A maker of corded household pressure washers needs a water pump for its motor. Owners clean cars, paths and garden furniture with cold tap water, carry the machine by hand, and let go of the gun every few seconds. When they do, the pump must relieve itself and press the washer's stop switch until the gun opens again. With a wide nozzle it also draws detergent from a bottle; with a narrow one it draws none.

Positions are from the pump shaft's axis: x toward the motor's pinion, y ahead of the motor face, z up.

| Need | Target or limit |
|---|---|
| Volume | 100,000 a year |
| Factory cost | at most 18 USD |
| Mass | at most 1.5 kg |
| Room, without detergent hose | 150 mm ahead of the motor face, 110 mm wide |
| Flow | at least 4 L/min at 14.5 MPa, the lance's rating |
| Proof pressure | 22 MPa, no leak or lasting deformation |
| Gun shut | relief starts by 20 MPa; switch pressed 1.5 to 4 mm |
| Life | 100 h of spraying |
| Water | up to 40 °C, up to 0.8 MPa at the tap |
| Motor | 1.6 kW at 16,000 rpm; pinion of 11 teeth, module 1, shift +0.43, at x = 31 |
| Shaft support in motor | 608 bearing, 8 mm bore, flush with the motor face |
| Motor screws | M6 at (x, z) = (−21.25, ±36.8) and (54.5, ±34.8) |
| Pressure hose | M22 × 1.5 male, 14 mm sealing bore, pointing up; end at x = 30, y = 91, z = 179 ± 1 |
| Supply hose | 1/2 inch |
| Switch | faces x = −21.7 at y = 91, z = 42.5; its box is pinned through two 3 mm holes, 17 mm apart |

The designer's answer:

**What the motor and the lance impose**

1. **Gear of 50 teeth.** With the 11-tooth pinion the plain centre distance is (11 + 50) / 2 = 30.5 mm. The pinion's shift and 0.1 on the gear open it to the required 31 mm. The pump turns at 16,000 × 11 / 50 = 3,520 rpm, say 3,500, where 1.6 kW gives 4.4 N·m, or about 4.2 N·m after the gear's losses.

2. **Three pressures to design for.** The pump works at 14.5 MPa for 100 × 60 × 3,500 = 21 million strokes per cylinder, so fatigue governs the pressure parts. Each time the gun shuts, pressure rises to the relief setting, 18.2 MPa. Proof is 22 MPa, applied slowly.

**Turning rotation into strokes**

3. **A wobble plate, not a crankshaft.** A crank needs three rods and three crossheads. One sloped disc between two bought thrust bearings drives all three plungers along the shaft's axis, which saves pieces.

4. **Three 12 mm plungers on a 7.5° slope.** Two plungers would let the flow stop twice a turn. On a 33.5 mm circle the stroke is 33.5 × tan 7.5° = 4.4 mm. At 90% filling, 3 × 113 mm² × 4.4 mm × 3,500 gives 4.7 L/min. At this slope 10 mm plungers give 3.3 L/min, which is too little. Plungers of 14 mm need 4.7 N·m before friction, more than the motor has; 12 mm needs 3.5 N·m.

5. **The plunger circle is the bearing's ball circle.** Bearing 51105 measures 25 × 42 mm, so its balls run on (25 + 42) / 2 = 33.5 mm. Each plunger presses with 14.5 × 113 = 1.64 kN, and one or two press at a time.

6. **Domed feet of 22 mm radius.** The race's push passes through the dome's centre, 22 mm up the plunger. That point stays within, or at most 1.4 mm beyond, the 14.2 mm guide bore, so the 216 N side push (1.64 kN × tan 7.5°) hardly tips the plunger. The plungers are hardened 420 stainless steel. Their springs press with 45 N at their longest and 88 N at their shortest. Turning a 41 g plunger set round at the top takes only about 12 N.

**Keeping water and oil apart**

7. **Two seals with a drain between.** A U-cup holds the water and a lip seal holds the oil. A slot between them leads leakage outside. The brass ring behind each U-cup takes 14.5 × 201 mm² = 2.9 kN and passes it to the guide body.

**A light head for 21 million strokes**

8. **Aluminium A380, not brass.** Brass weighs 3.1 times as much. The whole pump is estimated at 1.3 kg, and the 0.2 kg left would pay for brass only if the aluminium head weighed under 95 g. It weighs more.

9. **Short load paths to four M6 screws.** Each stroke pushes the head away with 14.5 × 314 mm² = 4.6 kN. The two cylinders that the outlet doesn't brace stand in collars, with 8 mm webs to their screws; ribs tie all three together. At proof, three full cylinders push with 20.7 kN; the screws clamp with about 32 kN.

10. **One check valve, used seven times.** Three inlets, three outlets and the non-return valve share one cartridge: steel seat, acetal poppet and snap-on cage. One set of tools makes 700,000 a year.

**Holding the switch after the motor stops**

11. **A relief valve with a pilot.** A plain relief valve would close as soon as the stopped pump lost pressure, and the motor would start again. Here an 82 N spring holds a ball on a 2.4 mm seat, which opens at 82.1 / 4.52 = 18.2 MPa. The non-return valve traps pressure in the hose, and this pressure drives a 4 mm pilot that holds the ball off. The spring, now at 117 N, wins again below 117 / 12.6 = 9.3 MPa, when the gun opens. The piston's head stops on its guide after 2 mm, whatever the setting.

**Detergent only at low pressure**

12. **A venturi in the outlet.** Its 1.4 mm throat speeds the water to 51 m/s. With a wide nozzle this draws detergent past a ball; with a narrow one, back pressure shuts the ball on an O-ring.

**How the pieces are made**

- Housing, guide body and head: die-cast A380 with 1 to 2° of draft on most walls and 0.4 mm of stock on machined faces. The head's galleries are drilled through bores that it has anyway. The machined head needs vacuum impregnation against porosity.
- Gear and wobble plate: pressed and sintered; only the seats are machined, as the plate's sloped one overhangs by 0.8 mm.
- Shaft: turned from 16MnCr5, case-hardened and ground. Plungers: turned, hardened and ground.
- Valve seats and plugs: cold-headed 304. Spring retainers: stamped. Springs: coiled. Poppets and cages: moulded acetal.
- Inlet manifold: moulded PA6-GF30. Its branch bore is open at one end so that the core can leave; a welded cap closes it.
- Relief parts, support rings, venturi and barb: turned from brass or stainless bar. The relief seat is hardened 420.
- Outlet tube: 6061-T6, turned and anodised.

**What is bought**

Thrust bearings, needle bearing HK1210, shaft and plunger seals, circlips, balls, an M3 washer, M6 × 45 and M4 × 20 screws, 24 O-rings and the PVC hose.

**Order of assembly**

1. Press the shaft seal and needle bearing into the housing.
2. Press the gear on the shaft and insert it from the motor side. Add the rear thrust bearing, press on the wobble plate, and lay on the front bearing.
3. Fit the oil seals, the housing O-ring, the springs and the plungers with their retainers to the guide body.
4. Stand the housing on its flange, add about 35 ml of oil and lower the guide body. With the shaft set so that one plunger is at the bottom of its stroke, the spigot enters its bore 5.5 mm from the seat, before all three springs bear at 4.6 mm.
5. Lay in the support rings.
6. Fit valves, plugs, relief cartridge, venturi, detergent valve and water seals to the head.
7. Slide on the head and tighten the four screws crosswise.
8. Add manifold, tube and hose. Set the relief on a water bench and lock its screw.

**Check against the brief**

- Volume: to be tested on the line.
- Cost: not costed; quotes are needed before release. The shared valve cartridge, cast and sintered pieces and bought bearings serve it.
- Mass: to be tested; estimate 1.3 kg.
- Room: met, 135 mm ahead of the motor and 98 mm wide.
- Flow: 4.7 L/min calculated; the 90% filling is to be tested. At 15.3 MPa inside, the plungers take 3.6 of the 4.2 N·m; whether friction fits in the rest is to be measured.
- Proof pressure: to be tested. The 1.55 mm wall just behind the plug seals sees 22 × 12.3 / (2 × 1.55) = 87 MPa, but corners in the valve wells may locally reach the alloy's yield, about 160 MPa. The bores' steps are drawn sharp; they need radii and a new stress sum before release.
- Relief: met as set, 18.2 MPa. With the screw fully in it is 20.1 MPa, just over, hence the lock. With 0.8 MPa at the tap it falls to 16.1 MPa, close above the estimated 15.3 MPa inside the spraying pump; this margin is to be tested.
- Switch: travel met, 2 mm (1.5 to 4); how long the trapped pressure holds it is to be tested.
- Life: to be tested. The head's stress per stroke is estimated at 80 MPa, against a fatigue limit of about 106. The well corners, at up to 160 × 18.2 / 22 = 132 MPa each time the gun shuts, need their own fatigue sum.
- Water: the nitrile, acetal and nylon suit 40 °C, so the temperature is met; 0.8 MPa at the tap is to be tested with the relief. Detergent suction is to be tested.
- Motor, hose and switch connections: met. M6 holes, 31 mm centres and 8 mm shaft end are as asked; the outlet, M22 × 1.5 with a 14 mm bore, ends at z = 179.3 mm (178 to 180); a 14 mm barb takes the 12.7 mm supply hose; the 3 mm pin holes are 17 mm apart.

Still open: late in a stroke the load falls a few millimetres outside the rear bearing's ball circle, and the pressed hub and shaft take the rest; their fit must be worked out for it. A trade-off I accept: the wobble plate has no counterweight, which leaves an estimated 55 N of shaking force. Only 0.8 mm of metal parts the detergent bore from the outlet bore, but a drilling joins the two there, so it bears no pressure difference.

design.py (build123d, millimetres) builds the pieces and their assembly, and ends with product, the parts list, where each made piece names the folder of its shop programs. Part 1 of 2:

FILE: design.py
"""Gear-reduced wobble-plate pump of an electric pressure washer: 14.5 MPa, 4.7 L/min at 3500 rpm."""
from math import acos, atan2, cos, degrees, hypot, radians, sin, sqrt, tan

from build123d import *


# Castings and places are measured from the shaft's axis, with y = 0 on the motor flange and +y toward the head.
# A round piece is an outline of (diameter, z); a groove is (diameter, from z, to z); a stepped bore is [(diameter, depth, lead-in if it has one)].
DRAFT = 1.5
LEAD = 0.4  # chamfer of edges and mouths
RING_LEAD, WIDE_LEAD, SHORT_LEAD = (0.7, 20), (1, 20), (0.6, 30)  # lead-ins that open a bore to over its O-ring's size: (wider by, angle to the axis)
PRESS = 0.03  # by which a ground seat is larger than the bore that is pressed on it
STOCK = 0.4  # on the faces and bores of castings that are machined

# Drive housing
FLANGE_R, FLANGE_T, EAR_R = 37.5, 8.3, 6
MOTOR_HOLES = [(x, side * z) for x, z in ((-21.25, 36.8), (54.5, 34.8)) for side in (1, -1)]  # M6, for the motor's end shield
PINION_X = 31  # centre distance to the motor's 11-tooth pinion
NOSE_R, EAR_ROOTS, ARM_ROOTS = 17.3, [(-10, 35), (-24, 26)], [(20, 31), (47.5, 3.5)]
WINDOWS, WINDOW_R = [[(28.3, 26.9), (33.6, 20.2), (47.4, 32.8)], [(39.3, 16.3), (45.3, 12.5), (52, 27.7)]], 1.6
RECESS, RECESS_DEPTH = (35, 14.3), 3.2  # radii round the gear and round the pinion
GASKET_GROOVE, GASKET_WIDTH, GASKET_DEPTH = (33, 12.6), 1.2, 0.6
CHAMBER, CHAMBER_FLOOR, WALL = (29.6, 9.6), 16.5, 3
PINION_DISH = [(14, -0.3), (11.5, 1, 1)]  # in the floor, under the pinion's end
RIM_R, RIM_Y, LUG_Y, HOUSING_Y = 35, 61.5, 57, 66
CUP = [(26, 19), (26.6, 31), (32, 45.5), (32.6, RIM_Y - 0.3)]  # outside, (radius, y)
RIB_R, RIB_T, RIB_PITCH, RIBS, RIB_DRAFT = 33.5, 2.2, 10, 5, 7
SCREWS = [(x, side * z) for x, z in ((18.5, 31.7), (-28, 23.5)) for side in (1, -1)]
LUG_R, LUG_ROOTS = 6, [[(8, 29), (24.8, 14)], [(-19, 25), (-34.8, 0)]]
PEG_D, PEG_TOP = 6.4, 47.5  # locates the pump in the washer's casing
THRUST_Y, THRUST_SEAT_D, THRUST_SEAT_H = 21.5, 43, 3  # the housing washer of the rear thrust bearing 51105 lies free in its seat
BOSS_D, BOSS_Y = 25, 34.4  # inside that bearing
CUP_BORE, OIL_RING_BORE = (59, 7.5), (64.6, 1.5)  # seats of the guide body and its O-ring
SHAFT_BORE = [(22, 7.3), (15.97, BOSS_Y - CHAMBER_FLOOR)]  # shaft seal, and 16 R6 for the needle bearing HK1210

# Gear
MODULE, TEETH, SHIFT, PRESSURE_ANGLE, BACKLASH = 1, 50, 0.1, 20, 0.1  # leaves the pinion a shift of 0.43
ROOT_R, TOOTH_BEVEL = MODULE * (TEETH / 2 - 1.25 + SHIFT), 20
GEAR_Y, GEAR_T, SPOKE_ANGLE = 5.5, 10, 9
SLOT_R, SLOT_W, SLOT_ARC, SLOTS = 17.6, 7.2, 43, 4
HUB_D, HUB_TOP_D, HUB_H, DISH_D, SLOT_CHAMFER = 35.6, 32.4, 1.6, 19.8, 0.6
COLLAR_D, COLLAR_FLATS, POCKET_H, SEAT_D, SLIP = 17, 15, 2.5, 12.5, 0.1  # the gear is pressed on its seat, and a pocket takes the collar's flats

# Shaft and wobble plate; z of the shaft is y of the pump
TIP_D, TIP_Y, COLLAR_Y = 8, -7.3, 1.5  # the tip runs in a 608 bearing of the motor's end shield
CENTRE_D, CENTRE_DEPTH, CENTRE_MOUTH = 2.5, 5, 4.2
JOURNAL_D, JOURNAL_END, END_D, KNURL, SHAFT_END = 12, 35, 10, (37.5, 41), 47
SHOULDER_Y, SEAT_END = GEAR_Y + POCKET_H, GEAR_Y + GEAR_T
SHAFT = [(TIP_D - 0.6, TIP_Y), (TIP_D, TIP_Y + 1), (TIP_D, COLLAR_Y), (COLLAR_D - SLIP - 2 * LEAD, COLLAR_Y), (COLLAR_D - SLIP, COLLAR_Y + LEAD), (COLLAR_D - SLIP, SHOULDER_Y),
         (SEAT_D + PRESS, SHOULDER_Y), (SEAT_D + PRESS, SEAT_END - 0.7), (JOURNAL_D, SEAT_END), (JOURNAL_D, JOURNAL_END),
         (END_D + PRESS, KNURL[0]), (END_D + PRESS, SHAFT_END - 1), (END_D - 0.6, SHAFT_END)]
RELIEFS = [(TIP_D - 0.5, COLLAR_Y - 1, COLLAR_Y), (SEAT_D - 0.4, SHOULDER_Y, SHOULDER_Y + 1)]  # for the grinding wheel
THRUST_BORE, THRUST_OD, THRUST_H, THRUST_BALL, THRUST_BALLS = 25, 42, 11, 6.35, 14  # thrust bearing 51105
TILT, RACE_Y, FOOT_R = 7.5, 49.2, 22  # slope of the race that the plungers ride on, where it crosses the axis, and the radius of their feet
PLATE_D, PLATE_Y, PLATE_TOP, PLATE_RING_D, PLATE_RING_H = 44, THRUST_Y + THRUST_H, 43, 22, 2.5
PLATE_RECESS, PLATE_HUB = [(PLATE_RING_D, PLATE_Y - PLATE_RING_H), (PLATE_RING_D, JOURNAL_END)], [(16, PLATE_TOP), (15, SHAFT_END)]
PLATE_BORE = [(JOURNAL_D, JOURNAL_END), (END_D, KNURL[0]), (END_D, SHAFT_END + 0.5)]
RACE = Pos(0, 0, RACE_Y) * Rot(0, TILT, 0) * Pos(-FOOT_R * tan(radians(TILT)), 0, 0)  # set over, so that the feet bear on its ball track
SLOPE = RACE * Pos(0, 0, -THRUST_H)

# Plungers
PLUNGER_D, PLUNGER_L, PLUNGER_PLAY, NOSE = 12, 44, 0.04, (0.7, 2)
PLUNGER_CIRCLE, PLUNGER_ANGLES = 33.5, (60, 180, 300)
PLUNGERS = [(PLUNGER_CIRCLE / 2 * cos(radians(a)), PLUNGER_CIRCLE / 2 * sin(radians(a))) for a in PLUNGER_ANGLES]
STROKE = PLUNGER_CIRCLE * tan(radians(TILT))
FOOT_H = FOOT_R - sqrt(FOOT_R**2 - (PLUNGER_D / 2) ** 2)
PLUNGER_GROOVE = (11.5, 2.5, 3.6)  # DIN 471 circlip 12
RETAINER_D, RETAINER_BORE, RETAINER_T = 21, 12.2, 1.2
RETAINER_Z = PLUNGER_GROOVE[1] + 1

# Guide body
SPRING_SEAT_Y, GUIDE_NOSE_Y, GUIDE_NOSE_D, GUIDE_FLOOR_R, GUIDE_FLOOR_T, JOINT_Y = 70, 58, 16.2, 31.5, 4.5, 79
SPIGOT_D, SPIGOT_BORE, SPIGOT_L, TOWER_R, WEB_T = CUP_BORE[0] - 0.1, 55.2, 7, 13.3, 7
RING_D, RING_BORE, RING_T, RING_SUNK = 23, 12.2, 4, 1.5
RING = [(RING_D - 0.1 - LEAD, 0), (RING_D - 0.1, LEAD / 2), (RING_D - 0.1, RING_T - 0.1 - LEAD / 2), (RING_D - 0.1 - LEAD, RING_T - 0.1)]  # backs a water seal
OIL_SEAL_D, OIL_SEAL_W, DRAIN_W, DRAIN_DEPTH, DRAIN_ANGLES = 18, 4.5, 3, 3, (330, 200, 240)
GUIDE_BORE = [(RING_D, RING_SUNK), (OIL_SEAL_D, 6.8), (PLUNGER_D, JOINT_Y - GUIDE_NOSE_Y)]
SCREW_HOLE, SCREW_L = 6.4, 45

# Head, outside
HEAD_Y, OUTLET_X, BARREL_Z = 91, 30, 42.5  # the plane of outlet and cross barrel, and their axes
SOCKET_TOP, SCREW_SEAT_Y = 75.8, 102.5
OUTLET = [(2, -15), (11.4, -14.5, 2), (11.8, 26.5, 1), (16.4, 28.5, 2), (16.4, 47.3, 2), (18.8, 49.5, 2), (19, 55, 1.5), (23.6, 57, 2.5), (24.2, SOCKET_TOP, 0.8)]
BLOCK_X, BLOCK_W, BLOCK_T, BLOCK_H, BLOCK_CORNER = -21.7, 8.6, 22.6, 26.6, (5, 1.8)
BARREL_D, COVE_R, COVE_Z = 21.4, 4, 30.4
BARREL = [(BARREL_D, BLOCK_X + 2), (BARREL_D, 15.8, 2), (14, 16.1, 0.8), (14, OUTLET_X)]
PIN_X, PIN_PITCH, PIN_D = -17.7, 17, 3  # holes for the U-pin of the washer's switch box
GUSSET, GUSSET_T = [(-3, 52), (19, 65.3)], 3
WELL_Y, WELL_RISE, PAD_X, PAD_T, PAD_R, NECK_R = 97, 4.5, 40.5, 2.2, 8.8, 7.7  # pad of the valve plugs
VALVE_BLOCK, PLATE_T, BYPASS_RIB_H = (14, 38.8), 5, 6.5
WELLS = [z + WELL_RISE for _, z in PLUNGERS]
CYLINDER_R, REAR_Y, RETURN_R = 9.5, 119, 7.3
DECK_R, DECK_WEB, DECK_BLEND, FOOT_BLEND = 12.6, 8, 3, 2.5  # the deck carries each stroke's load from the cylinders' feet to the screws
CYLINDER = [(2 * CYLINDER_R + 0.6, HEAD_Y), (2 * CYLINDER_R - 0.6, REAR_Y, 2)]
FOOTED = [*[(2 * (CYLINDER_R + FOOT_BLEND), y) for y in (HEAD_Y, SCREW_SEAT_Y)], (2 * CYLINDER_R, SCREW_SEAT_Y, FOOT_BLEND), CYLINDER[-1]]  # a cylinder that stands on the deck
TIES = [*[(k - 1, k, JOINT_Y - STOCK) for k in range(3)], (1, 2, SCREW_SEAT_Y)]  # ribs between two cylinders, and the y at which they end
RETURN_CORE = [(7.6, 104), (8.2, REAR_Y)]
PORTS = [*PLUNGERS, (PLUNGERS[0][0], 40)]  # sockets of the inlet manifold: three cylinders and the bypass
MANIFOLD_SCREWS, MANIFOLD_BOSS_D = [(-6.5, 17), (-6.5, -17)], 8.6
SOAP_Z, SOAP_BOSS_D, SOAP_Y = 57, 13, 112

VALVE_D, VALVE_L, GLAND_D, GLAND_L, WATER_SEAL_D, WATER_SEAL_W = 11, 11.4, 10, 2.5, 20, 5
INLET_FLOOR_Y, NRV_Z, SUCTION_Z, END_PLAY = 111.5, 39.5, 55.7, 0.3


def valve_bore(depth):
    """The last two steps of a bore that takes a check valve."""
    return [(VALVE_D, depth - GLAND_L), (GLAND_D, depth, RING_LEAD)]


CLIP_DEPTH = INLET_FLOOR_Y - VALVE_L - 0.2 - JOINT_Y
CLIP_GROOVE = (12.5, CLIP_DEPTH - 1.1, CLIP_DEPTH)  # DIN 472 circlip 12, which keeps an inlet valve in
PLUNGER_BORE = [(RING_D, RING_T - RING_SUNK), (WATER_SEAL_D, RING_T - RING_SUNK + 6, RING_LEAD), (12.5, CLIP_GROOVE[1] - 1.2), (12, CLIP_DEPTH), *valve_bore(INLET_FLOOR_Y - JOINT_Y)]
FINE = 1  # pitch of the threads in the head
PLUG_L, PLUG_THREAD = 8, 12
WELL_BORE = [(12.3, 2.4, RING_LEAD), (PLUG_THREAD, PLUG_L + 1.5), *valve_bore(PLUG_L + VALVE_L + END_PLAY)]
TUBE_THREAD, TUBE_SPIGOT = 18, 12.5
OUTLET_BORE = [(18.8, 3.5, WIDE_LEAD), (TUBE_THREAD, TUBE_SPIGOT + 1.5), (TUBE_THREAD - FINE, TUBE_SPIGOT + 3), (13, SOCKET_TOP - SUCTION_Z),
               (VALVE_D, SOCKET_TOP - NRV_Z - GLAND_L, RING_LEAD), (GLAND_D, SOCKET_TOP - NRV_Z, RING_LEAD)]
GUIDE_THREAD, UNLOADER_DEPTH, PILOT_END, RETURN_Z = 17, 35, 43.7, 26
UNLOADER_BORE = [(17.5, 7.5), (GUIDE_THREAD, 17), (GUIDE_THREAD - FINE, 18.7), (15, 28.3, RING_LEAD), (14, UNLOADER_DEPTH, RING_LEAD)]
PILOT_BORE = [(5.6, 40.5, SHORT_LEAD), (5.4, 41), (4.6, PILOT_END)]  # holds the pilot's O-ring, and stands clear of the pilot itself
BARB_THREAD, BARB_SPIGOT = 8, 8.5
SOAP_BORE = [(8.4, 2, SHORT_LEAD), (BARB_THREAD, BARB_SPIGOT + 1.5), (7, BARB_SPIGOT + 3.2)]
PORT_BORE, MANIFOLD_TAP = [(10, 5, RING_LEAD)], [(4, 11), (3.3, 14)]
PRESSURE_D, PORT_D, RETURN_D, BYPASS_D, SENSE_RISE = 5, 4, 3.5, 2, 1.2
BYPASS = [(3.2, -4.2), (1.5, -5.9)]  # y and z from the barrel's axis at both ends of the drilling, which passes between a screw and the pilot

# Inlet manifold; its nipple takes the washer's 1/2 inch inlet hose
MANIFOLD_Y, PIPE_D, PIPE_ENDS, BRANCH_D, BRANCH_END, EAR_H, STAY = 125.5, 11.6, (-42, 46), 10.6, -28, 12, (3, 11)
PIPE = [(12.4, PIPE_ENDS[0]), (14, PIPE_ENDS[0] + 4), (13, PIPE_ENDS[0] + 4.5), (13, -24), (PIPE_D, -22), (PIPE_D, PIPE_ENDS[1] - 0.5, 2), (2, PIPE_ENDS[1])]
PIPE_BORE = [(8.6, PIPE_ENDS[0]), (6.6, PIPE_ENDS[1] - 2.7)]
BRANCH_BORE = [(6.2, BRANCH_END), (5.2, PORTS[0][0])]
CAP, CAP_CORE = [(BRANCH_D - 0.1, -2), (BRANCH_D, 0), (6.2, 0), (6.1, 2.5)], [(2.8, 0), (3, 2.5)]
NIPPLE = [(7.5, REAR_Y - 4.8), (7.6, REAR_Y - 2.8), (9.6, REAR_Y - 2.8), (9.7, REAR_Y), (11.2, REAR_Y), (11.4, MANIFOLD_Y)]

# Check valves: seven like cartridges, each with its cage snapped over its seat; z = 0 of a cage is the seat's face
VALVE_SEAT_H, VALVE_BORE, SHANK_D, LIP_D, LIP_T = 4.2, 5, 7.6, 8.6, 1.2
SHANK_TIP_D, SHANK_LEAD_ANGLE = 7.2, 20  # lead-in from under the O-ring's bore; tumbling rounds its edges
SHANK_LEAD_L = (SHANK_D - SHANK_TIP_D) / 2 / tan(radians(SHANK_LEAD_ANGLE))
POPPET_D, POPPET_T, POPPET_STEM, POPPET_H = 7.4, 2.4, 3, 4.7
CAGE_D, CAGE_H, CAGE_ROOF, CAGE_BORE, CAGE_LEG, CAGE_HUB = VALVE_D - 0.1, VALVE_L - VALVE_SEAT_H, 1.5, 7.7, 2.4, 5.4
SKIRT_BORE, CATCH_D, CATCH_ARC = LIP_D + 0.3, LIP_D - 0.7, 50
SKIRT_SLIT = 1.2  # three slits part the skirt into feet, so that the legs bend as the seat snaps in
SKIRT = [(GLAND_D, -LIP_T - 1), (CAGE_D, -LIP_T), (CAGE_D - 0.02, -0.4)]
NUB_D, NUB_H = 3, 1.6  # pliers draw the valve out by it
LIFT = CAGE_H - CAGE_ROOF - POPPET_H
VALVE_SEAT = [(SHANK_TIP_D, 0), (SHANK_D, SHANK_LEAD_L), (SHANK_D, VALVE_SEAT_H - LIP_T), (LIP_D, VALVE_SEAT_H - LIP_T), (LIP_D, VALVE_SEAT_H)]
POPPET = [(POPPET_D - 0.05, 0), (POPPET_D, POPPET_T), (POPPET_STEM, POPPET_T), (POPPET_STEM - 0.1, POPPET_H)]
PLUG_HEAD_D, PLUG_HEAD_H, PLUG_KEY, PLUG_KEY_DEPTH = 14.3, 2.6, 6, 5
PLUG = [(PLUG_THREAD - 1.2, -PLUG_L), (PLUG_THREAD, 0.6 - PLUG_L), (PLUG_THREAD, 0), (PLUG_HEAD_D, 0), (PLUG_HEAD_D, PLUG_HEAD_H - LEAD), (PLUG_HEAD_D - 2 * LEAD, PLUG_HEAD_H)]
PLUG_DIMPLE, PLUG_GROOVE = [(NUB_D + 1, NUB_H + 0.2 - PLUG_L), (NUB_D + 1.5, -PLUG_L)], (9.9, -2.2, 0)

# Unloader; z runs inward from the face of the block
# Pump pressure lifts the ball at 18 MPa; the pressure trapped in the hose then drives the wider pilot, which holds it open down to 9 MPa.
# The piston's head stops on the guide's wall, whatever the setting; the adjusting screw's head stops on the guide at 20 MPa.
TRAVEL, PILOT_GAP, PISTON_PLAY, ADJUSTER_LIMIT = 2, 0.3, 0.04, 0.5
GUIDE_Z, GUIDE_WALL, SEAT_Z, GUIDE_END, NOSE_END = 5.8, (19.8, 24.5), 30.3, 32.8, 39.3
ROD_D, STEM_D, PISTON_D, BALL_D, BALL_SEAT, PIN_TIP_D, PILOT_D, SEAT_OD = 3, 4.5, 6, 3.5, 2.4, 1.4, 4, 8.4
ADJUSTER_THREAD, ADJUSTER_D, ADJUSTER_L, ADJUSTER_FLOOR, ADJUSTER_CUP, DRIVER = 12, 13.8, 12, 2.5, 9, (2, 1.5)  # a slot for a forked driver
ADJUSTER = [(ADJUSTER_D - 2 * LEAD, 0), (ADJUSTER_D, LEAD), *[(d, GUIDE_Z - ADJUSTER_LIMIT) for d in (ADJUSTER_D, ADJUSTER_THREAD)], (ADJUSTER_THREAD, ADJUSTER_L - 0.6), (ADJUSTER_THREAD - 1.2, ADJUSTER_L)]
ADJUSTER_RELIEF = (ADJUSTER_THREAD - 1.3, GUIDE_Z - ADJUSTER_LIMIT, GUIDE_Z + 1)
GUIDE = [(GUIDE_THREAD - 1.2, GUIDE_Z), (GUIDE_THREAD, GUIDE_Z + 0.6), (GUIDE_THREAD, 14.5), (14.9, 15.5), (14.9, 24), (13.95, 24.5), (13.95, GUIDE_END - 0.2), (13.6, GUIDE_END)]
GUIDE_GROOVE, GUIDE_WAIST, BYPASS_GROOVE = (13.4, 20.8, 22.2), (12.6, 24.5, 28.5), (11.6, 30, 32)
GUIDE_SPRING_BORE = [(ADJUSTER_THREAD, ADJUSTER_L + 2.5 - GUIDE_Z), (ADJUSTER_THREAD - FINE, GUIDE_WALL[0] - GUIDE_Z)]
GUIDE_WATER_BORE = [(SEAT_OD, GUIDE_END - SEAT_Z), (PISTON_D + 0.8, GUIDE_END - GUIDE_WALL[1]), (STEM_D, GUIDE_END - GUIDE_WALL[0] + 1, SHORT_LEAD)]  # from the inner end
GUIDE_PORT, GUIDE_SLOTS = (2.5, 27), (2.5, 2)  # diameter and z of the cross hole; width and depth of two crossed slots for a tubular key
UNLOADER_SEAT = [(SEAT_OD - 0.3, SEAT_Z), (SEAT_OD + PRESS, SEAT_Z + 0.4), (SEAT_OD + PRESS, UNLOADER_DEPTH), (PILOT_BORE[0][0] - 0.1, UNLOADER_DEPTH), (PILOT_BORE[0][0] - 0.1, NOSE_END)]
SEAT_PORT, SEAT_STEP = (1.6, 33.4), 35.2  # the pilot runs in the seat beyond this step
BALL_Z = SEAT_Z - sqrt(BALL_D**2 - BALL_SEAT**2) / 2
BALL_POCKET, PISTON_END, WASHER_Z, WASHER_T = BALL_D + 0.2, 29, 18.5, 0.8  # the ball floats in its pocket and finds its seat
PISTON = [(ROD_D - LEAD, 0), (ROD_D, LEAD / 2), *[(d, WASHER_Z + WASHER_T) for d in (ROD_D, STEM_D - PISTON_PLAY)],
          *[(d, GUIDE_WALL[1] + TRAVEL) for d in (STEM_D - PISTON_PLAY, PISTON_D)], (PISTON_D, PISTON_END)]
PISTON_GROOVE = (STEM_D - 1.6, 22.5, 23.9)
PILOT_Z = BALL_Z + BALL_D / 2 + PILOT_GAP
PILOT = [(PIN_TIP_D, PILOT_Z), *[(d, SEAT_STEP + 0.3 + PILOT_GAP + TRAVEL) for d in (PIN_TIP_D, PILOT_D - PISTON_PLAY)], (PILOT_D - PISTON_PLAY, PILOT_END - 0.7), (PILOT_D - 0.6, PILOT_END)]

# Venturi and detergent valve; the venturi's thin end seals in the tube, so it fits one way only
VENTURI_Z, VENTURI_SOCKET = NRV_Z + VALVE_L, [(8.5, 7, RING_LEAD)]
VENTURI_SHOULDER = SOCKET_TOP - TUBE_SPIGOT - VENTURI_Z - END_PLAY
VENTURI_L, VENTURI_TIP_D = VENTURI_SHOULDER + 6, VENTURI_SOCKET[0][0] - 0.1
VENTURI = [(CAGE_D - 2 * LEAD, 0), (CAGE_D, LEAD), (CAGE_D, VENTURI_SHOULDER), (VENTURI_TIP_D, VENTURI_SHOULDER), (VENTURI_TIP_D, VENTURI_L - LEAD), (VENTURI_TIP_D - 2 * LEAD, VENTURI_L)]
VENTURI_PORT_Z, VENTURI_PORT_D, FUNNEL_D, THROAT_D, MIXER_D, DIFFUSER_D = SOAP_Z - VENTURI_Z, 1.5, 8, 1.4, 2, 3.5
MIXER_L = VENTURI_L - VENTURI_PORT_Z + 1
VENTURI_GROOVES = [(8.6, 1.2, 3.2), (6.1, VENTURI_L - 3.5, VENTURI_L - 1.5)]
BARB_HEX, BARB_HEX_H, BARB_L, BARB_BORE = 10, 4, 16, 2.5
SOAP_BALL, SOAP_POCKET, SOAP_RING = 4, (4.9, 6, SHORT_LEAD), (3, 1)  # the ball shuts on an O-ring; under pressure the bore's edge stops it, with the ring squeezed by a quarter
HOSE_D, HOSE_BORE = 8, 5

BARB = [(BARB_THREAD - 1.2, -BARB_SPIGOT), (BARB_THREAD, 0.6 - BARB_SPIGOT), (BARB_THREAD, 0), (11.5, 0), (11.5, BARB_HEX_H), (HOSE_BORE, BARB_HEX_H),
        (HOSE_BORE, BARB_L - 4.5), (HOSE_BORE + 0.8, BARB_L - 4), (HOSE_BORE - 0.6, BARB_L)]
BARB_GROOVE = (6.8, -1.5, 0)
HOSE_PATH = [(OUTLET_X, 138, SOAP_Z), (17, 150, 24), (-27, 108, 40), (-54, 93, 26), (-73.5, 56, -3), (-74.5, 19, -14), (-60, -10, -17)]
HOSE_BENDS = [14, 14, 40, 50, 70, 45]

# Outlet tube: M22 x 1.5 with the 14 mm sealing bore of a pressure hose's coupling
TUBE_D, TUBE_L, TUBE_BORE, HOSE_PITCH, HOSE_THREAD_L, COUPLING_BORE, COUPLING_LEAD = 22, 103.5, 8, 1.5, 19, (14, 16), 0.8
TUBE = [(TUBE_THREAD - 2, -TUBE_SPIGOT), (TUBE_THREAD, 1 - TUBE_SPIGOT), (TUBE_THREAD, 0), (TUBE_D, 0), (TUBE_D, TUBE_L - 1.2), (TUBE_D - 2.4, TUBE_L)]
TUBE_GROOVE = (15.6, -3, 0)

# Springs: wire, outside diameter, active coils, free length, fitted length
FEET = [RACE_Y - x * tan(radians(TILT)) + FOOT_R * (1 / cos(radians(TILT)) - 1) for x, _ in PLUNGERS]
PLUNGER_SPRINGS = [(2, 20.8, 2.5, 22.7, SPRING_SEAT_Y - y - RETAINER_Z - RETAINER_T) for y in FEET]  # so short that spigot and screws enter before all three bear
VALVE_SPRING = (0.3, 4.4, 3, 5, CAGE_H - CAGE_ROOF - POPPET_T)
UNLOADER_SPRING = (1.4, 8.6, 6, 20.7, WASHER_Z - ADJUSTER_FLOOR)
SOAP_RING_Z = SOAP_POCKET[1] - BARB_SPIGOT - SOAP_RING[1] / 2
SOAP_BALL_Z = SOAP_RING_Z - sqrt((SOAP_BALL + 0.8 * SOAP_RING[1]) ** 2 - sum(SOAP_RING) ** 2) / 2
SOAP_SPRING = (0.25, 3.2, 6, 6.7, SOAP_BORE[-1][1] + SOAP_BALL_Z - sqrt(SOAP_BALL**2 - 2.7**2) / 2)

# Bore and cord; those that hold the pump's pressure are of 90 Shore A
O_RINGS = {"Housing": (59, 2), "Seat": (7.5, 1.5), "Plug": (9.5, 1.5), "Bypass": (11.5, 1.5), "Piston": (2.8, 1), "Pilot": (4, 1), "Guide": (13, 1),
           "Venturi": (8.5, 1.5), "Diffuser": (6, 1.5), "Tube": (15.5, 2), "Barb": (6.5, 1), "Ball": SOAP_RING, "Manifold": (7.5, 1.5)}

AXIS_Z = MOTOR_HOLES[0][1] + EAR_R + 0.2
UP = (Align.CENTER, Align.CENTER, Align.MIN)
X, Y, Z = Vector(1, 0, 0), Vector(0, 1, 0), Vector(0, 0, 1)


def facing(point, way):
    """The place at a point whose z runs along way."""
    return Plane(point, x_dir=Y if way.X else X, z_dir=way).location


def across(y):
    """The plane across the shaft at y, seen from the motor: x to the right, z up."""
    return Plane.XZ.offset(-y)


def slanted(start, end, d):
    """The drilling from one point to another."""
    run = Vector(end) - Vector(start)
    return start, run.normalized(), d, run.length


# Mouths of the head's bores, and its drillings: (start, way, diameter, depth)
PLUNGER_MOUTHS = [facing((x, JOINT_Y, z), Y) for x, z in PLUNGERS]
WELL_MOUTHS = [facing((PAD_X, WELL_Y, z), -X) for z in WELLS]
OUTLET_MOUTH = facing((OUTLET_X, HEAD_Y, SOCKET_TOP), -Z)
UNLOADER_MOUTH = facing((BLOCK_X, HEAD_Y, BARREL_Z), X)
SOAP_MOUTH = facing((OUTLET_X, SOAP_Y, SOAP_Z), -Y)
PORT_MOUTHS = [facing((x, REAR_Y, z), -Y) for x, z in PORTS]
SCREW_MOUTHS = [facing((x, REAR_Y, z), -Y) for x, z in MANIFOLD_SCREWS]
WELL_FLOOR_X, UNLOADER_FLOOR_X = PAD_X - WELL_BORE[-1][1], BLOCK_X + UNLOADER_DEPTH
DRILLINGS = [*[((x, INLET_FLOOR_Y, z), Y, VALVE_BORE, REAR_Y - INLET_FLOOR_Y) for x, z in PLUNGERS],  # inlet ports
             *[((WELL_FLOOR_X, WELL_Y, z), -X, PORT_D, WELL_FLOOR_X - x) for (x, _), z in zip(PLUNGERS, WELLS)],  # outlet ports
             ((OUTLET_X, HEAD_Y, NRV_Z), -Z, PRESSURE_D, NRV_Z - WELLS[2]),  # pressure gallery
             slanted(*[(x, HEAD_Y + y, BARREL_Z + z) for x, (y, z) in zip((UNLOADER_FLOOR_X, OUTLET_X), BYPASS)], BYPASS_D),  # gallery to bypass seat
             ((BLOCK_X + PILOT_END, HEAD_Y, BARREL_Z + SENSE_RISE), X, BYPASS_D, OUTLET_X - BLOCK_X - PILOT_END - 4),  # hose pressure on the pilot
             ((OUTLET_X + 2.3, SOAP_Y - SOAP_BORE[-1][1], SOAP_Z), -Y, VENTURI_PORT_D, 4),  # detergent
             slanted((PORTS[3][0] - 2, RETURN_CORE[0][1], PORTS[3][1]), (BLOCK_X + RETURN_Z, HEAD_Y + 6, PORTS[3][1]), RETURN_D)]  # bypass to inlet
PIN_HOLES = [((PIN_X, HEAD_Y - BLOCK_T / 2 - 0.1, BARREL_Z + side * PIN_PITCH / 2), Y, PIN_D, BLOCK_T + 2) for side in (1, -1)]


def turned(outline, grooves=(), bore=0):
    """A body of revolution about z; a third number in a point of the outline rounds that corner."""
    with BuildPart() as body:
        with BuildSketch(Plane.XZ) as section:
            Polygon((bore / 2, outline[0][1]), *[(d / 2, z) for d, z, *_ in outline], (bore / 2, outline[-1][1]), align=None)
            for d, z, radius in [point for point in outline if len(point) == 3]:
                fillet(section.vertices().sort_by_distance((d / 2, z))[0], radius)
            for d, start, end in grooves:
                with Locations((d / 2, start)):
                    Rectangle(10, end - start, align=Align.MIN, mode=Mode.SUBTRACT)
        revolve(axis=Axis.Z)
    return body.part


def wall(bore):
    """The outline of a stepped bore, from its mouth along z."""
    outline, start = [], 0
    for d, depth, *lead in bore:
        wider, angle = lead[0] if lead else (0, 90)
        outline += [(d + wider, start)] * len(lead) + [(d, start + wider / 2 / tan(radians(angle))), (d, depth)]
        start = depth
    return outline


def stepped(bore):
    """The room of a stepped bore."""
    outline = wall(bore)
    return turned([(outline[0][0], -1), *outline])


def drilled(start, way, d, depth):
    """The room of a drilled hole with its point."""
    return Plane(start, z_dir=way) * turned([(d, -0.5), (d, depth), (0.01, depth + 0.3 * d)])


def cross_hole(d, z):
    """The room of a hole along x, through a round piece."""
    return Pos(0, 0, z) * Rot(0, 90, 0) * Cylinder(d / 2, 30, mode=Mode.PRIVATE)


def wedge(front, back):
    """A slab across the shaft that thins toward the top and the bottom, the draft of the housing's slides."""
    lean = 60 * tan(radians(0.7))
    with BuildPart() as slab:
        with BuildSketch(Plane.YZ):
            Polygon((front, 0), (front + lean, -60), (back - lean, -60), (back, 0), (back - lean, 60), (front + lean, 60), align=None)
        extrude(amount=100, both=True)
    return slab.part


def keyhole(radii, grow=0):
    """The outline round gear and pinion."""
    with BuildSketch() as shape:
        Circle(radii[0] + grow)
        with Locations((PINION_X, 0)):
            Circle(radii[1] + grow)
        fillet([v for v in shape.vertices() if abs(v.Y) > 1], 2)
    return shape.sketch


def ear(centre, radius, roots):
    """A round end with two straight flanks, from the roots on its one and its other side."""
    tips = []
    for (x, y), side in zip(roots, (1, -1)):
        angle = atan2(y - centre[1], x - centre[0]) + side * acos(radius / hypot(x - centre[0], y - centre[1]))
        tips.append((centre[0] + radius * cos(angle), centre[1] + radius * sin(angle)))
    with BuildSketch() as shape:
        with BuildLine():
            Polyline(tips[1], roots[1], (0, 0), roots[0], tips[0])
            TangentArc(tips[0], tips[1], tangent=Vector(tips[0]) - Vector(roots[0]))
        make_face()
    return shape.sketch


def lugs():
    """The four lugs of the joint between housing and guide body."""
    with BuildSketch() as shape:
        add(ear(SCREWS[0], LUG_R, LUG_ROOTS[0][::-1]))
        add(ear(SCREWS[2], LUG_R, LUG_ROOTS[1]))
        mirror(about=Plane.XZ)
    return shape.sketch


def double_d(d, flats):
    with BuildSketch() as shape:
        Circle(d / 2)
        Rectangle(d + 1, flats, mode=Mode.INTERSECT)
    return shape.sketch


def housing_casting():
    with BuildPart() as casting:
        with BuildSketch(across(-STOCK)) as flange:
            add(ear(MOTOR_HOLES[0], EAR_R, EAR_ROOTS))
            add(ear(MOTOR_HOLES[2], EAR_R, ARM_ROOTS[::-1]))
            mirror(about=Plane.XZ)
            Circle(FLANGE_R)
            with Locations((PINION_X, 0)):
                Circle(NOSE_R)
            fillet([v for v in flange.vertices() if min(hypot(v.X - x, v.Y - z) for x, z in MOTOR_HOLES) > EAR_R + 0.1 and abs(v.Y) > 1], 3)
        extrude(amount=-FLANGE_T - 1, taper=-1)
        add(wedge(-2, FLANGE_T), mode=Mode.INTERSECT)
        with BuildSketch(across(-STOCK)):
            for corners in WINDOWS:
                Polygon(*corners, align=None)
            offset(amount=WINDOW_R)
            mirror(about=Plane.XZ)
        extrude(amount=-FLANGE_T - 1, taper=2, mode=Mode.SUBTRACT)
        with BuildSketch(across(RECESS_DEPTH)):  # gear case
            add(keyhole(CHAMBER, WALL - 0.2))
        add(extrude(amount=-CHAMBER_FLOOR - 1, mode=Mode.PRIVATE) & wedge(0, CHAMBER_FLOOR + WALL))
        with BuildSketch() as cup:
            Polygon((0, CUP[0][1]), *CUP, (RIM_R, RIM_Y), (RIM_R, HOUSING_Y + STOCK), (0, HOUSING_Y + STOCK), align=None)
            fillet([v for v in cup.vertices() if CUP[0][1] < v.Y < LUG_Y], 14)
            fillet([v for v in cup.vertices() if LUG_Y < v.Y < HOUSING_Y], 0.8)
        revolve(axis=Axis.Y)
        with BuildSketch(across(CHAMBER_FLOOR + 1)):  # ribs
            with Locations(*[(x, sqrt(RIB_R**2 - x**2) - 16) for x in (RIB_PITCH * (k - RIBS // 2) for k in range(RIBS))]):
                Trapezoid(RIB_T + 32 * tan(radians(RIB_DRAFT)), 18, 90 - RIB_DRAFT, align=(Align.CENTER, Align.MIN))
            mirror(about=Plane.XZ)
        ribs = extrude(amount=CHAMBER_FLOOR - RIM_Y - 1, mode=Mode.PRIVATE)
        ribs &= facing((0, 0, 0), Y) * turned([(2 * RIB_R - 3, CHAMBER_FLOOR), (2 * RIB_R, CHAMBER_FLOOR + 8, 20), (2 * RIB_R, HOUSING_Y)])
        add([rib.fillet(0.7, [edge for edge in rib.edges() if edge.bounding_box().size.Y > 1]) for rib in ribs.solids()])
        with BuildSketch(across(HOUSING_Y + STOCK)):
            add(lugs())
        add(extrude(amount=HOUSING_Y - LUG_Y + 2, mode=Mode.PRIVATE) & wedge(LUG_Y - 0.4, HOUSING_Y + 5))
        with Locations((SCREWS[0][0], RIM_Y, 0)):
            add(turned([(PEG_D + 0.8, SCREWS[0][1] + 1), (PEG_D, PEG_TOP, 0.6)]))
        for radii, top, bottom in ((RECESS, -STOCK, RECESS_DEPTH), (CHAMBER, RECESS_DEPTH, CHAMBER_FLOOR)):
            with BuildSketch(across(top)):
                add(keyhole(radii))
            extrude(amount=top - bottom, taper=2, mode=Mode.SUBTRACT)
        add(facing((PINION_X, CHAMBER_FLOOR, 0), Y) * turned(PINION_DISH), mode=Mode.SUBTRACT)
        with BuildSketch(across(RECESS_DEPTH)):
            add(keyhole(GASKET_GROOVE))
            add(keyhole(GASKET_GROOVE, -GASKET_WIDTH), mode=Mode.SUBTRACT)
        extrude(amount=-GASKET_DEPTH, mode=Mode.SUBTRACT)
        with BuildSketch() as room:  # oil chamber
            floor, ledge = THRUST_Y + STOCK, THRUST_Y + THRUST_SEAT_H
            Polygon((0, BOSS_Y), (10, BOSS_Y), (10.4, ledge + 3), (BOSS_D / 2 + 0.2, ledge), (BOSS_D / 2 + 0.3, floor), (THRUST_SEAT_D / 2 - 0.4, floor),
                    (THRUST_SEAT_D / 2 - 0.2, ledge), (22.8, ledge), (23.5, 31.7), (28.4, 46), (CUP_BORE[0] / 2 - 0.15, HOUSING_Y + 1), (0, HOUSING_Y + 1), align=None)
            fillet([v for v in room.vertices() if v.X > 23 and v.Y < LUG_Y], 12)
        revolve(axis=Axis.Y, mode=Mode.SUBTRACT)
    return casting.part


def make_drive_housing():
    with BuildPart() as housing:
        add(housing_casting())
        split(bisect_by=across(0), keep=Keep.BOTTOM)
        split(bisect_by=across(HOUSING_Y))
        add(facing((0, CHAMBER_FLOOR, 0), Y) * stepped(SHAFT_BORE), mode=Mode.SUBTRACT)
        add(facing((0, HOUSING_Y, 0), -Y) * stepped([OIL_RING_BORE, CUP_BORE]), mode=Mode.SUBTRACT)
        add(facing((0, THRUST_Y, 0), Y) * turned([(THRUST_SEAT_D, 0), (THRUST_SEAT_D, THRUST_SEAT_H + 1)], bore=BOSS_D), mode=Mode.SUBTRACT)
        with Locations(across(0)), Locations(*MOTOR_HOLES):
            CounterSinkHole(3, 3 + LEAD, FLANGE_T + 1, 90)
        with Locations(across(HOUSING_Y)), Locations(*SCREWS):
            Cylinder(3, HOUSING_Y - LUG_Y + 1, align=UP, mode=Mode.SUBTRACT)
    return housing.part


def gear_outline():
    pitch = MODULE * TEETH / 2
    base, tip = pitch * cos(radians(PRESSURE_ANGLE)), pitch + MODULE * (1 + SHIFT)
    involute = lambda r: degrees(tan(acos(base / r)) - acos(base / r))
    half = 90 / TEETH + degrees((SHIFT * MODULE * tan(radians(PRESSURE_ANGLE)) - BACKLASH / 2) / pitch) + involute(pitch)
    flank = lambda r, side: Vector(r, 0).rotate(Axis.Z, side * (half - involute(r)))
    with BuildSketch() as tooth:
        with BuildLine():
            for side in (1, -1):
                ThreePointArc(*[flank(r, side) for r in (ROOT_R - 0.3, pitch, tip)])
            for r in (ROOT_R - 0.3, tip):
                Line(flank(r, 1), flank(r, -1))
        make_face()
    with BuildSketch() as outline:
        Circle(ROOT_R)
        with PolarLocations(0, TEETH):
            add(tooth.sketch)
    return outline.sketch


def gear_slots(width=SLOT_W):
    with BuildSketch() as slots:
        for k in range(SLOTS):
            with BuildLine(mode=Mode.PRIVATE) as path:
                CenterArc((0, 0), SLOT_R, SPOKE_ANGLE + (k + 0.5) * 360 / SLOTS - SLOT_ARC / 2, SLOT_ARC)
            SlotArc(path.line.edge(), width)
    return slots.sketch


def gear_blank(outline):
    """The gear's faces on any outline; z = 0 is the face toward the motor."""
    with BuildPart() as blank:
        bevelled = turned([(2 * ROOT_R - 0.2, 0), (2 * ROOT_R + 5.8, 3 * tan(radians(TOOTH_BEVEL))), (2 * ROOT_R + 5.8, GEAR_T + 1)])
        rim, hub = extrude(outline, amount=GEAR_T, mode=Mode.PRIVATE) & bevelled, turned([(HUB_TOP_D, -HUB_H), (HUB_D, 0), (HUB_D, 1)])
        for body, face in ((rim, 0), (hub, -HUB_H)):
            add(body - extrude(Pos(0, 0, face) * gear_slots(SLOT_W + 2 * SLOT_CHAMFER), amount=LEAD, taper=45, mode=Mode.PRIVATE))
        add(turned([(DISH_D, -HUB_H), (COLLAR_D + 0.4, 0)]), mode=Mode.SUBTRACT)
        extrude(double_d(COLLAR_D, COLLAR_FLATS), amount=POCKET_H, mode=Mode.SUBTRACT)
    return blank.part


def make_gear():
    with BuildPart() as gear:
        add(gear_blank(gear_outline()))
        with BuildSketch():
            add(gear_slots())
            Circle(SEAT_D / 2)
        extrude(amount=GEAR_T + 1, both=True, mode=Mode.SUBTRACT)
    return gear.part


def make_shaft():
    with BuildPart() as shaft:
        add(turned(SHAFT, RELIEFS))
        with Locations((0, 0, GEAR_Y)), GridLocations(0, COLLAR_FLATS - SLIP + 4, 1, 2):
            Box(COLLAR_D, 4, POCKET_H, align=UP, mode=Mode.SUBTRACT)
        with Locations(Plane((0, 0, TIP_Y), z_dir=-Z), (0, 0, SHAFT_END)):
            CounterSinkHole(CENTRE_D / 2, CENTRE_MOUTH / 2, CENTRE_DEPTH, 60)
    return shaft.part


def make_wobble_plate():
    with BuildPart() as plate:
        with Locations((0, 0, PLATE_Y)):
            Cylinder(PLATE_D / 2, PLATE_TOP - PLATE_Y, align=UP)
        split(bisect_by=Plane(SLOPE), keep=Keep.BOTTOM)
        add(SLOPE * turned([(THRUST_BORE, -1), (THRUST_BORE, THRUST_H)]))
        split(bisect_by=Plane.XY.offset(PLATE_TOP), keep=Keep.BOTTOM)
        add([turned([(THRUST_BORE, PLATE_Y - PLATE_RING_H), (THRUST_BORE, PLATE_Y)]), turned(PLATE_HUB)])
        add(turned(PLATE_RECESS + PLATE_BORE), mode=Mode.SUBTRACT)
    return plate.part


def make_plunger():
    d = PLUNGER_D - PLUNGER_PLAY
    with BuildPart() as plunger:
        add(turned([(d, 0), (d, PLUNGER_L - NOSE[1]), (d - 2 * NOSE[0], PLUNGER_L)], [PLUNGER_GROOVE]))
        with BuildSketch(Plane.XZ):  # domed foot
            Rectangle(d, 2 * FOOT_H, align=Align.MIN)
            with Locations((0, FOOT_R)):
                Circle(FOOT_R, mode=Mode.SUBTRACT)
        revolve(axis=Axis.Z, mode=Mode.SUBTRACT)
    return plunger.part


def make_spring_retainer():
    with BuildPart() as retainer:
        with BuildSketch():
            Circle(RETAINER_D / 2)
            Circle(RETAINER_BORE / 2, mode=Mode.SUBTRACT)
        extrude(amount=RETAINER_T)
    return retainer.part


def webs(width, screws=SCREWS):
    """A web from each screw to the nearest plunger."""
    with BuildSketch() as shape:
        for screw in screws:
            nearest = min(PLUNGERS, key=lambda place: (Vector(place) - Vector(screw)).length)
            SlotCenterPoint((Vector(screw) + Vector(nearest)) / 2, screw, width)
    return shape.sketch


def towers():
    """The outline of the joint between guide body and head."""
    with BuildSketch() as shape:
        with Locations(*PLUNGERS):
            Circle(TOWER_R)
        with Locations(*SCREWS):
            Circle(LUG_R - 0.3)
        add(webs(WEB_T))
    return shape.sketch

def deck():
    """Collars round the two cylinders that the outlet doesn't brace, and blended webs from them to their screws."""
    with BuildSketch() as shape:
        with Locations(*PLUNGERS[1:]):
            Circle(DECK_R)
        with Locations(*SCREWS[1:]):
            Circle(LUG_R - 0.3)
        add(webs(DECK_WEB, SCREWS[1:]))
        fillet([v for v in shape.vertices() if min(hypot(v.X - x, v.Y - z) for x, z in SCREWS) > LUG_R], DECK_BLEND)
    return shape.sketch


def guide_casting():
    with BuildPart() as casting:
        with BuildSketch(across(HOUSING_Y - STOCK)):
            Circle(RIM_R)
            add(lugs())
        extrude(amount=HOUSING_Y - STOCK - SPRING_SEAT_Y, taper=DRAFT)
        with Locations(facing((0, 0, 0), Y)):
            add(turned([(2 * GUIDE_FLOOR_R + 0.4, SPRING_SEAT_Y), (2 * GUIDE_FLOOR_R, SPRING_SEAT_Y + GUIDE_FLOOR_T, 1.5)]))
            add(turned([(SPIGOT_D + STOCK, HOUSING_Y - SPIGOT_L), (SPIGOT_D + 1.5 * STOCK, HOUSING_Y)]))
            add(turned([(SPIGOT_BORE + 0.6, HOUSING_Y - SPIGOT_L), (SPIGOT_BORE, SPRING_SEAT_Y)]), mode=Mode.SUBTRACT)
        with BuildSketch(across(SPRING_SEAT_Y)):
            add(towers())
        extrude(amount=SPRING_SEAT_Y - JOINT_Y - STOCK, taper=DRAFT)
        for x, z in PLUNGERS:
            add(facing((x, 0, z), Y) * turned([(GUIDE_NOSE_D - 0.6, GUIDE_NOSE_Y), (GUIDE_NOSE_D, SPRING_SEAT_Y + 1)]))
        with BuildSketch(across(JOINT_Y + STOCK)):  # drains between water seal and oil seal
            for place, angle in zip(PLUNGERS, DRAIN_ANGLES):
                with Locations(Location(place, angle)):
                    Rectangle(TOWER_R + 1, DRAIN_W, align=(Align.MIN, Align.CENTER))
        extrude(amount=DRAIN_DEPTH, taper=3, mode=Mode.SUBTRACT)
    return casting.part


def make_guide_body():
    with BuildPart() as guide:
        add(guide_casting())
        split(bisect_by=across(JOINT_Y))
        add(facing((0, HOUSING_Y, 0), -Y) * turned([(3 * RIM_R, 0), (3 * RIM_R, SPIGOT_L)], bore=SPIGOT_D), mode=Mode.SUBTRACT)
        with Locations(*[facing((x, JOINT_Y, z), -Y) for x, z in PLUNGERS]):
            add(stepped(GUIDE_BORE), mode=Mode.SUBTRACT)
        with Locations(across(JOINT_Y)), Locations(*SCREWS):
            Cylinder(SCREW_HOLE / 2, JOINT_Y - HOUSING_Y, align=UP, mode=Mode.SUBTRACT)
    return guide.part


def make_support_ring():
    return turned(RING, bore=RING_BORE)


def head_casting():
    with BuildPart() as casting:
        add(Pos(OUTLET_X, HEAD_Y, 0) * turned(OUTLET))
        add(facing((0, HEAD_Y, BARREL_Z), X) * turned(BARREL))
        fillet(casting.edges().filter_by(GeomType.BSPLINE), 1)
        with BuildSketch(across(HEAD_Y)):  # block at the barrel's end
            with Locations((BLOCK_X + BLOCK_W / 2, BARREL_Z)):
                RectangleRounded(BLOCK_W, BLOCK_H, 1)
        block = extrude(amount=BLOCK_T / 2, both=True, taper=1, mode=Mode.PRIVATE)
        with BuildSketch(Plane.YZ.offset(BLOCK_X - 1)) as end:
            with Locations((HEAD_Y, BARREL_Z)):
                Rectangle(BLOCK_T, BLOCK_H + 0.2)
            for corner in end.vertices():
                with Locations(Location(corner.center(), 0)):
                    Polygon((BLOCK_CORNER[0], 0), (0, BLOCK_CORNER[1]), (-BLOCK_CORNER[0], 0), (0, -BLOCK_CORNER[1]), align=None, mode=Mode.SUBTRACT)
        add(block & extrude(amount=BLOCK_W + 2, mode=Mode.PRIVATE))
        with BuildSketch(across(HEAD_Y)):  # gusset
            Polygon(GUSSET[0], (GUSSET[0][0], BARREL_Z), (OUTLET_X, BARREL_Z), (OUTLET_X, GUSSET[1][1]), GUSSET[1], align=None)
        extrude(amount=GUSSET_T / 2, both=True, taper=5)
        with BuildSketch(across(HEAD_Y)):  # plate that ties the cylinders, barrels and screws together
            Polygon((BLOCK_X + 2, BARREL_Z), (BLOCK_X + 2, SCREWS[2][1] + 3), SCREWS[2], SCREWS[3], SCREWS[1], (OUTLET_X, WELLS[2]), (OUTLET_X, BARREL_Z), align=None)
        extrude(amount=PLATE_T / 2, both=True, taper=3)
        with BuildSketch(Plane.YZ.offset(BLOCK_X + 2)):  # the barrel blends into the body
            Polygon((HEAD_Y, BARREL_Z), (HEAD_Y - BARREL_D / 2 + 1, BARREL_Z - 2), (HEAD_Y - BARREL_D / 2, COVE_Z + 0.5), (HEAD_Y, COVE_Z), align=None)
            with Locations((HEAD_Y - BARREL_D / 2 - 0.7, COVE_Z + COVE_R + 1.5)):
                Circle(COVE_R, mode=Mode.SUBTRACT)
        extrude(amount=SCREWS[0][0] - BLOCK_X - 6)
        with BuildSketch(across(HEAD_Y)):
            add(towers())
        extrude(amount=HEAD_Y - JOINT_Y + STOCK, taper=1)
        extrude(facing((0, HEAD_Y, 0), Y) * towers(), amount=PLATE_T / 2 + 0.5, taper=3)
        extrude(facing((0, HEAD_Y, 0), Y) * webs(WEB_T - 2), amount=SCREW_SEAT_Y - HEAD_Y - 0.5, taper=DRAFT)
        for x, z in SCREWS:
            add(facing((x, 0, z), Y) * turned([(2 * LUG_R - 0.9, HEAD_Y), (2 * LUG_R - 1.4, SCREW_SEAT_Y)]))
        extrude(across(HEAD_Y) * deck(), amount=HEAD_Y - SCREW_SEAT_Y, taper=DRAFT)
        for a, b, end in TIES:
            with BuildSketch(across(HEAD_Y)):
                SlotCenterPoint((Vector(PLUNGERS[a]) + Vector(PLUNGERS[b])) / 2, PLUNGERS[b], WEB_T)
            extrude(amount=HEAD_Y - end, taper=DRAFT)
        for (x, z), outline in zip(PLUNGERS, (CYLINDER, FOOTED, FOOTED)):  # cylinders
            add(facing((x, 0, z), Y) * turned(outline))
        with BuildSketch(across(HEAD_Y)):  # ribs over the outlet ports
            for (x, _), z in zip(PLUNGERS, WELLS):
                with Locations((x, z)):
                    Rectangle(VALVE_BLOCK[0] + 1 - x, PORT_D + 5, align=(Align.MIN, Align.CENTER))
        extrude(amount=HEAD_Y - SCREW_SEAT_Y, taper=DRAFT)
        with BuildSketch(across(HEAD_Y)):  # rib over the bypass
            with Locations((VALVE_BLOCK[0], WELLS[0])):
                Rectangle(OUTLET_X - VALVE_BLOCK[0], BARREL_Z - WELLS[0], align=Align.MIN)
        extrude(amount=-BYPASS_RIB_H, taper=DRAFT)
        with BuildSketch(across(HEAD_Y)):  # valve block
            with Locations((VALVE_BLOCK[0], WELL_RISE)):
                Rectangle(VALVE_BLOCK[1] - VALVE_BLOCK[0], WELLS[0] - WELLS[2] + 2 * PAD_R - 1, align=(Align.MIN, Align.CENTER))
        valves = extrude(amount=HEAD_Y - WELL_Y - PAD_R + 0.5, taper=DRAFT, mode=Mode.PRIVATE)
        add(valves.fillet(PAD_R - 2, valves.edges().group_by(Axis.Y)[-1].filter_by(Axis.X)))
        with BuildSketch(Plane.YZ.offset(PAD_X)):  # pad of the valve plugs, on its neck
            with Locations((WELL_Y, WELL_RISE)):
                SlotCenterToCenter(WELLS[0] - WELLS[2], 2 * PAD_R, rotation=90)
        extrude(amount=-PAD_T)
        with BuildSketch(Plane.YZ.offset(PAD_X)):
            with Locations((WELL_Y, WELL_RISE)):
                SlotCenterToCenter(WELLS[0] - WELLS[2], 2 * NECK_R, rotation=90)
        extrude(amount=OUTLET_X - PAD_X)
        add(facing((PORTS[3][0], 0, PORTS[3][1]), Y) * (turned([(2 * RETURN_R + 0.5, HEAD_Y), (2 * RETURN_R - 0.5, REAR_Y)]) - turned(RETURN_CORE)))
        for (x, z), cylinder in zip(MANIFOLD_SCREWS, PLUNGERS[::2]):
            add(facing((x, 0, z), Y) * turned([(MANIFOLD_BOSS_D, HEAD_Y), (MANIFOLD_BOSS_D - 0.8, REAR_Y)]))
            with BuildSketch(across(HEAD_Y)):
                SlotCenterPoint((Vector(x, z) + Vector(cylinder)) / 2, cylinder, WEB_T - 2)
            extrude(amount=HEAD_Y - REAR_Y + 3, taper=1)
        add(facing((OUTLET_X, 0, SOAP_Z), Y) * turned([(SOAP_BOSS_D + 1, HEAD_Y), (SOAP_BOSS_D, SOAP_Y)]))
    return casting.part


def make_pump_head():
    with BuildPart() as head:
        add(head_casting())
        with BuildSketch(across(JOINT_Y)):  # joint face
            Circle(RIM_R + 2 * LUG_R)
        extrude(amount=1, mode=Mode.SUBTRACT)
        for mouths, bore in ((PLUNGER_MOUTHS, PLUNGER_BORE), (WELL_MOUTHS, WELL_BORE), ([OUTLET_MOUTH], OUTLET_BORE), ([UNLOADER_MOUTH], UNLOADER_BORE + PILOT_BORE),
                             ([SOAP_MOUTH], SOAP_BORE), (PORT_MOUTHS, PORT_BORE), (SCREW_MOUTHS, MANIFOLD_TAP)):
            with Locations(*mouths):
                add(stepped(bore), mode=Mode.SUBTRACT)
        with Locations(*PLUNGER_MOUTHS):
            add(turned([(CLIP_GROOVE[0], z) for z in CLIP_GROOVE[1:]]), mode=Mode.SUBTRACT)
        add([drilled(*hole) for hole in DRILLINGS + PIN_HOLES], mode=Mode.SUBTRACT)
        with Locations(across(SCREW_SEAT_Y)), Locations(*SCREWS):
            Cylinder(SCREW_HOLE / 2, SCREW_SEAT_Y - JOINT_Y, align=UP, mode=Mode.SUBTRACT)
    return head.part


def manifold_bores():
    """The rooms of the main pipe, of its branch to the middle cylinder, and of the four nipples."""
    return (Pos(PORTS[0][0], MANIFOLD_Y, 0) * turned(PIPE_BORE), facing((0, MANIFOLD_Y, 0), X) * turned(BRANCH_BORE),
            [facing((x, 0, z), Y) * turned([(VALVE_BORE + 0.1, NIPPLE[0][1]), (VALVE_BORE - 0.4, MANIFOLD_Y)]) for x, z in PORTS])


def make_inlet_manifold():
    with BuildPart() as manifold:
        add(Pos(PORTS[0][0], MANIFOLD_Y, 0) * turned(PIPE))
        add(facing((0, MANIFOLD_Y, 0), X) * turned([(BRANCH_D, BRANCH_END), (BRANCH_D, PORTS[0][0])]))
        with Locations(*[facing((x, 0, z), Y) for x, z in PORTS]):
            add(turned(NIPPLE))
        for screw, port in ((0, 0), (0, 1), (1, 1), (1, 2)):  # stays from the screws to the nipples
            with BuildSketch(across(MANIFOLD_Y)):
                SlotCenterPoint((Vector(MANIFOLD_SCREWS[screw]) + Vector(PORTS[port])) / 2, PORTS[port], STAY[0])
            extrude(amount=STAY[1] / 2, both=True, taper=1)
        with Locations(*[facing((x, 0, z), Y) for x, z in MANIFOLD_SCREWS]):
            add(turned([(MANIFOLD_BOSS_D - 0.3, REAR_Y), (MANIFOLD_BOSS_D, MANIFOLD_Y), (MANIFOLD_BOSS_D - 0.1, REAR_Y + EAR_H)]))
            add(turned([(4.7, REAR_Y), (4.5, REAR_Y + EAR_H)]), mode=Mode.SUBTRACT)
        pipe, branch, nipples = manifold_bores()
        add([pipe, branch, *nipples], mode=Mode.SUBTRACT)
    return manifold.part


def make_manifold_cap():
    return turned(CAP) - turned(CAP_CORE)


def make_valve_seat():
    return turned(VALVE_SEAT, bore=VALVE_BORE)


def make_poppet():
    return turned(POPPET)


def spider():
    """The hub and the three legs of a cage, before its inside is taken out."""
    with BuildPart() as body:
        with BuildSketch(Plane.XY.offset(-LIP_T)):
            Circle(CAGE_HUB / 2)
            with PolarLocations(0, 3):
                Rectangle(CAGE_D, CAGE_LEG, align=(Align.MIN, Align.CENTER))
            Circle(CAGE_D / 2 - 0.05, mode=Mode.INTERSECT)
        extrude(amount=LIP_T + CAGE_H, taper=0.6)
    return body.part


def make_valve_cage():
    with BuildPart() as cage:
        add([turned(SKIRT), spider(), turned([(NUB_D, CAGE_H), (NUB_D - 0.1, CAGE_H + NUB_H)])])
        add(turned([(SKIRT_BORE, SKIRT[0][1]), (SKIRT_BORE, 0), (CAGE_BORE + 0.1, 0), (CAGE_BORE, CAGE_H - CAGE_ROOF)]), mode=Mode.SUBTRACT)
        with BuildSketch(Plane.XZ):  # three catches under the seat's lip, between the legs
            Polygon((SKIRT_BORE / 2, SKIRT[0][1]), (SKIRT_BORE / 2, -LIP_T), (CATCH_D / 2, -LIP_T), (CATCH_D / 2, -LIP_T - 0.2), align=None)
        catch = revolve(axis=Axis.Z, revolution_arc=CATCH_ARC, mode=Mode.PRIVATE)
        with PolarLocations(0, 3, 60 - CATCH_ARC / 2):
            add(catch)
        with BuildSketch(), PolarLocations(0, 3, 60):  # a slit through the middle of each catch
            Rectangle(CAGE_D, SKIRT_SLIT, align=(Align.MIN, Align.CENTER))
        extrude(amount=SKIRT[0][1], mode=Mode.SUBTRACT)
    return cage.part


def make_valve_plug():
    with BuildPart() as plug:
        add(turned(PLUG_DIMPLE + PLUG, [PLUG_GROOVE]))
        with BuildSketch(Plane.XY.offset(PLUG_HEAD_H)):
            RegularPolygon(PLUG_KEY / 2, 6, major_radius=False)
        extrude(amount=-PLUG_KEY_DEPTH, mode=Mode.SUBTRACT)
    return plug.part
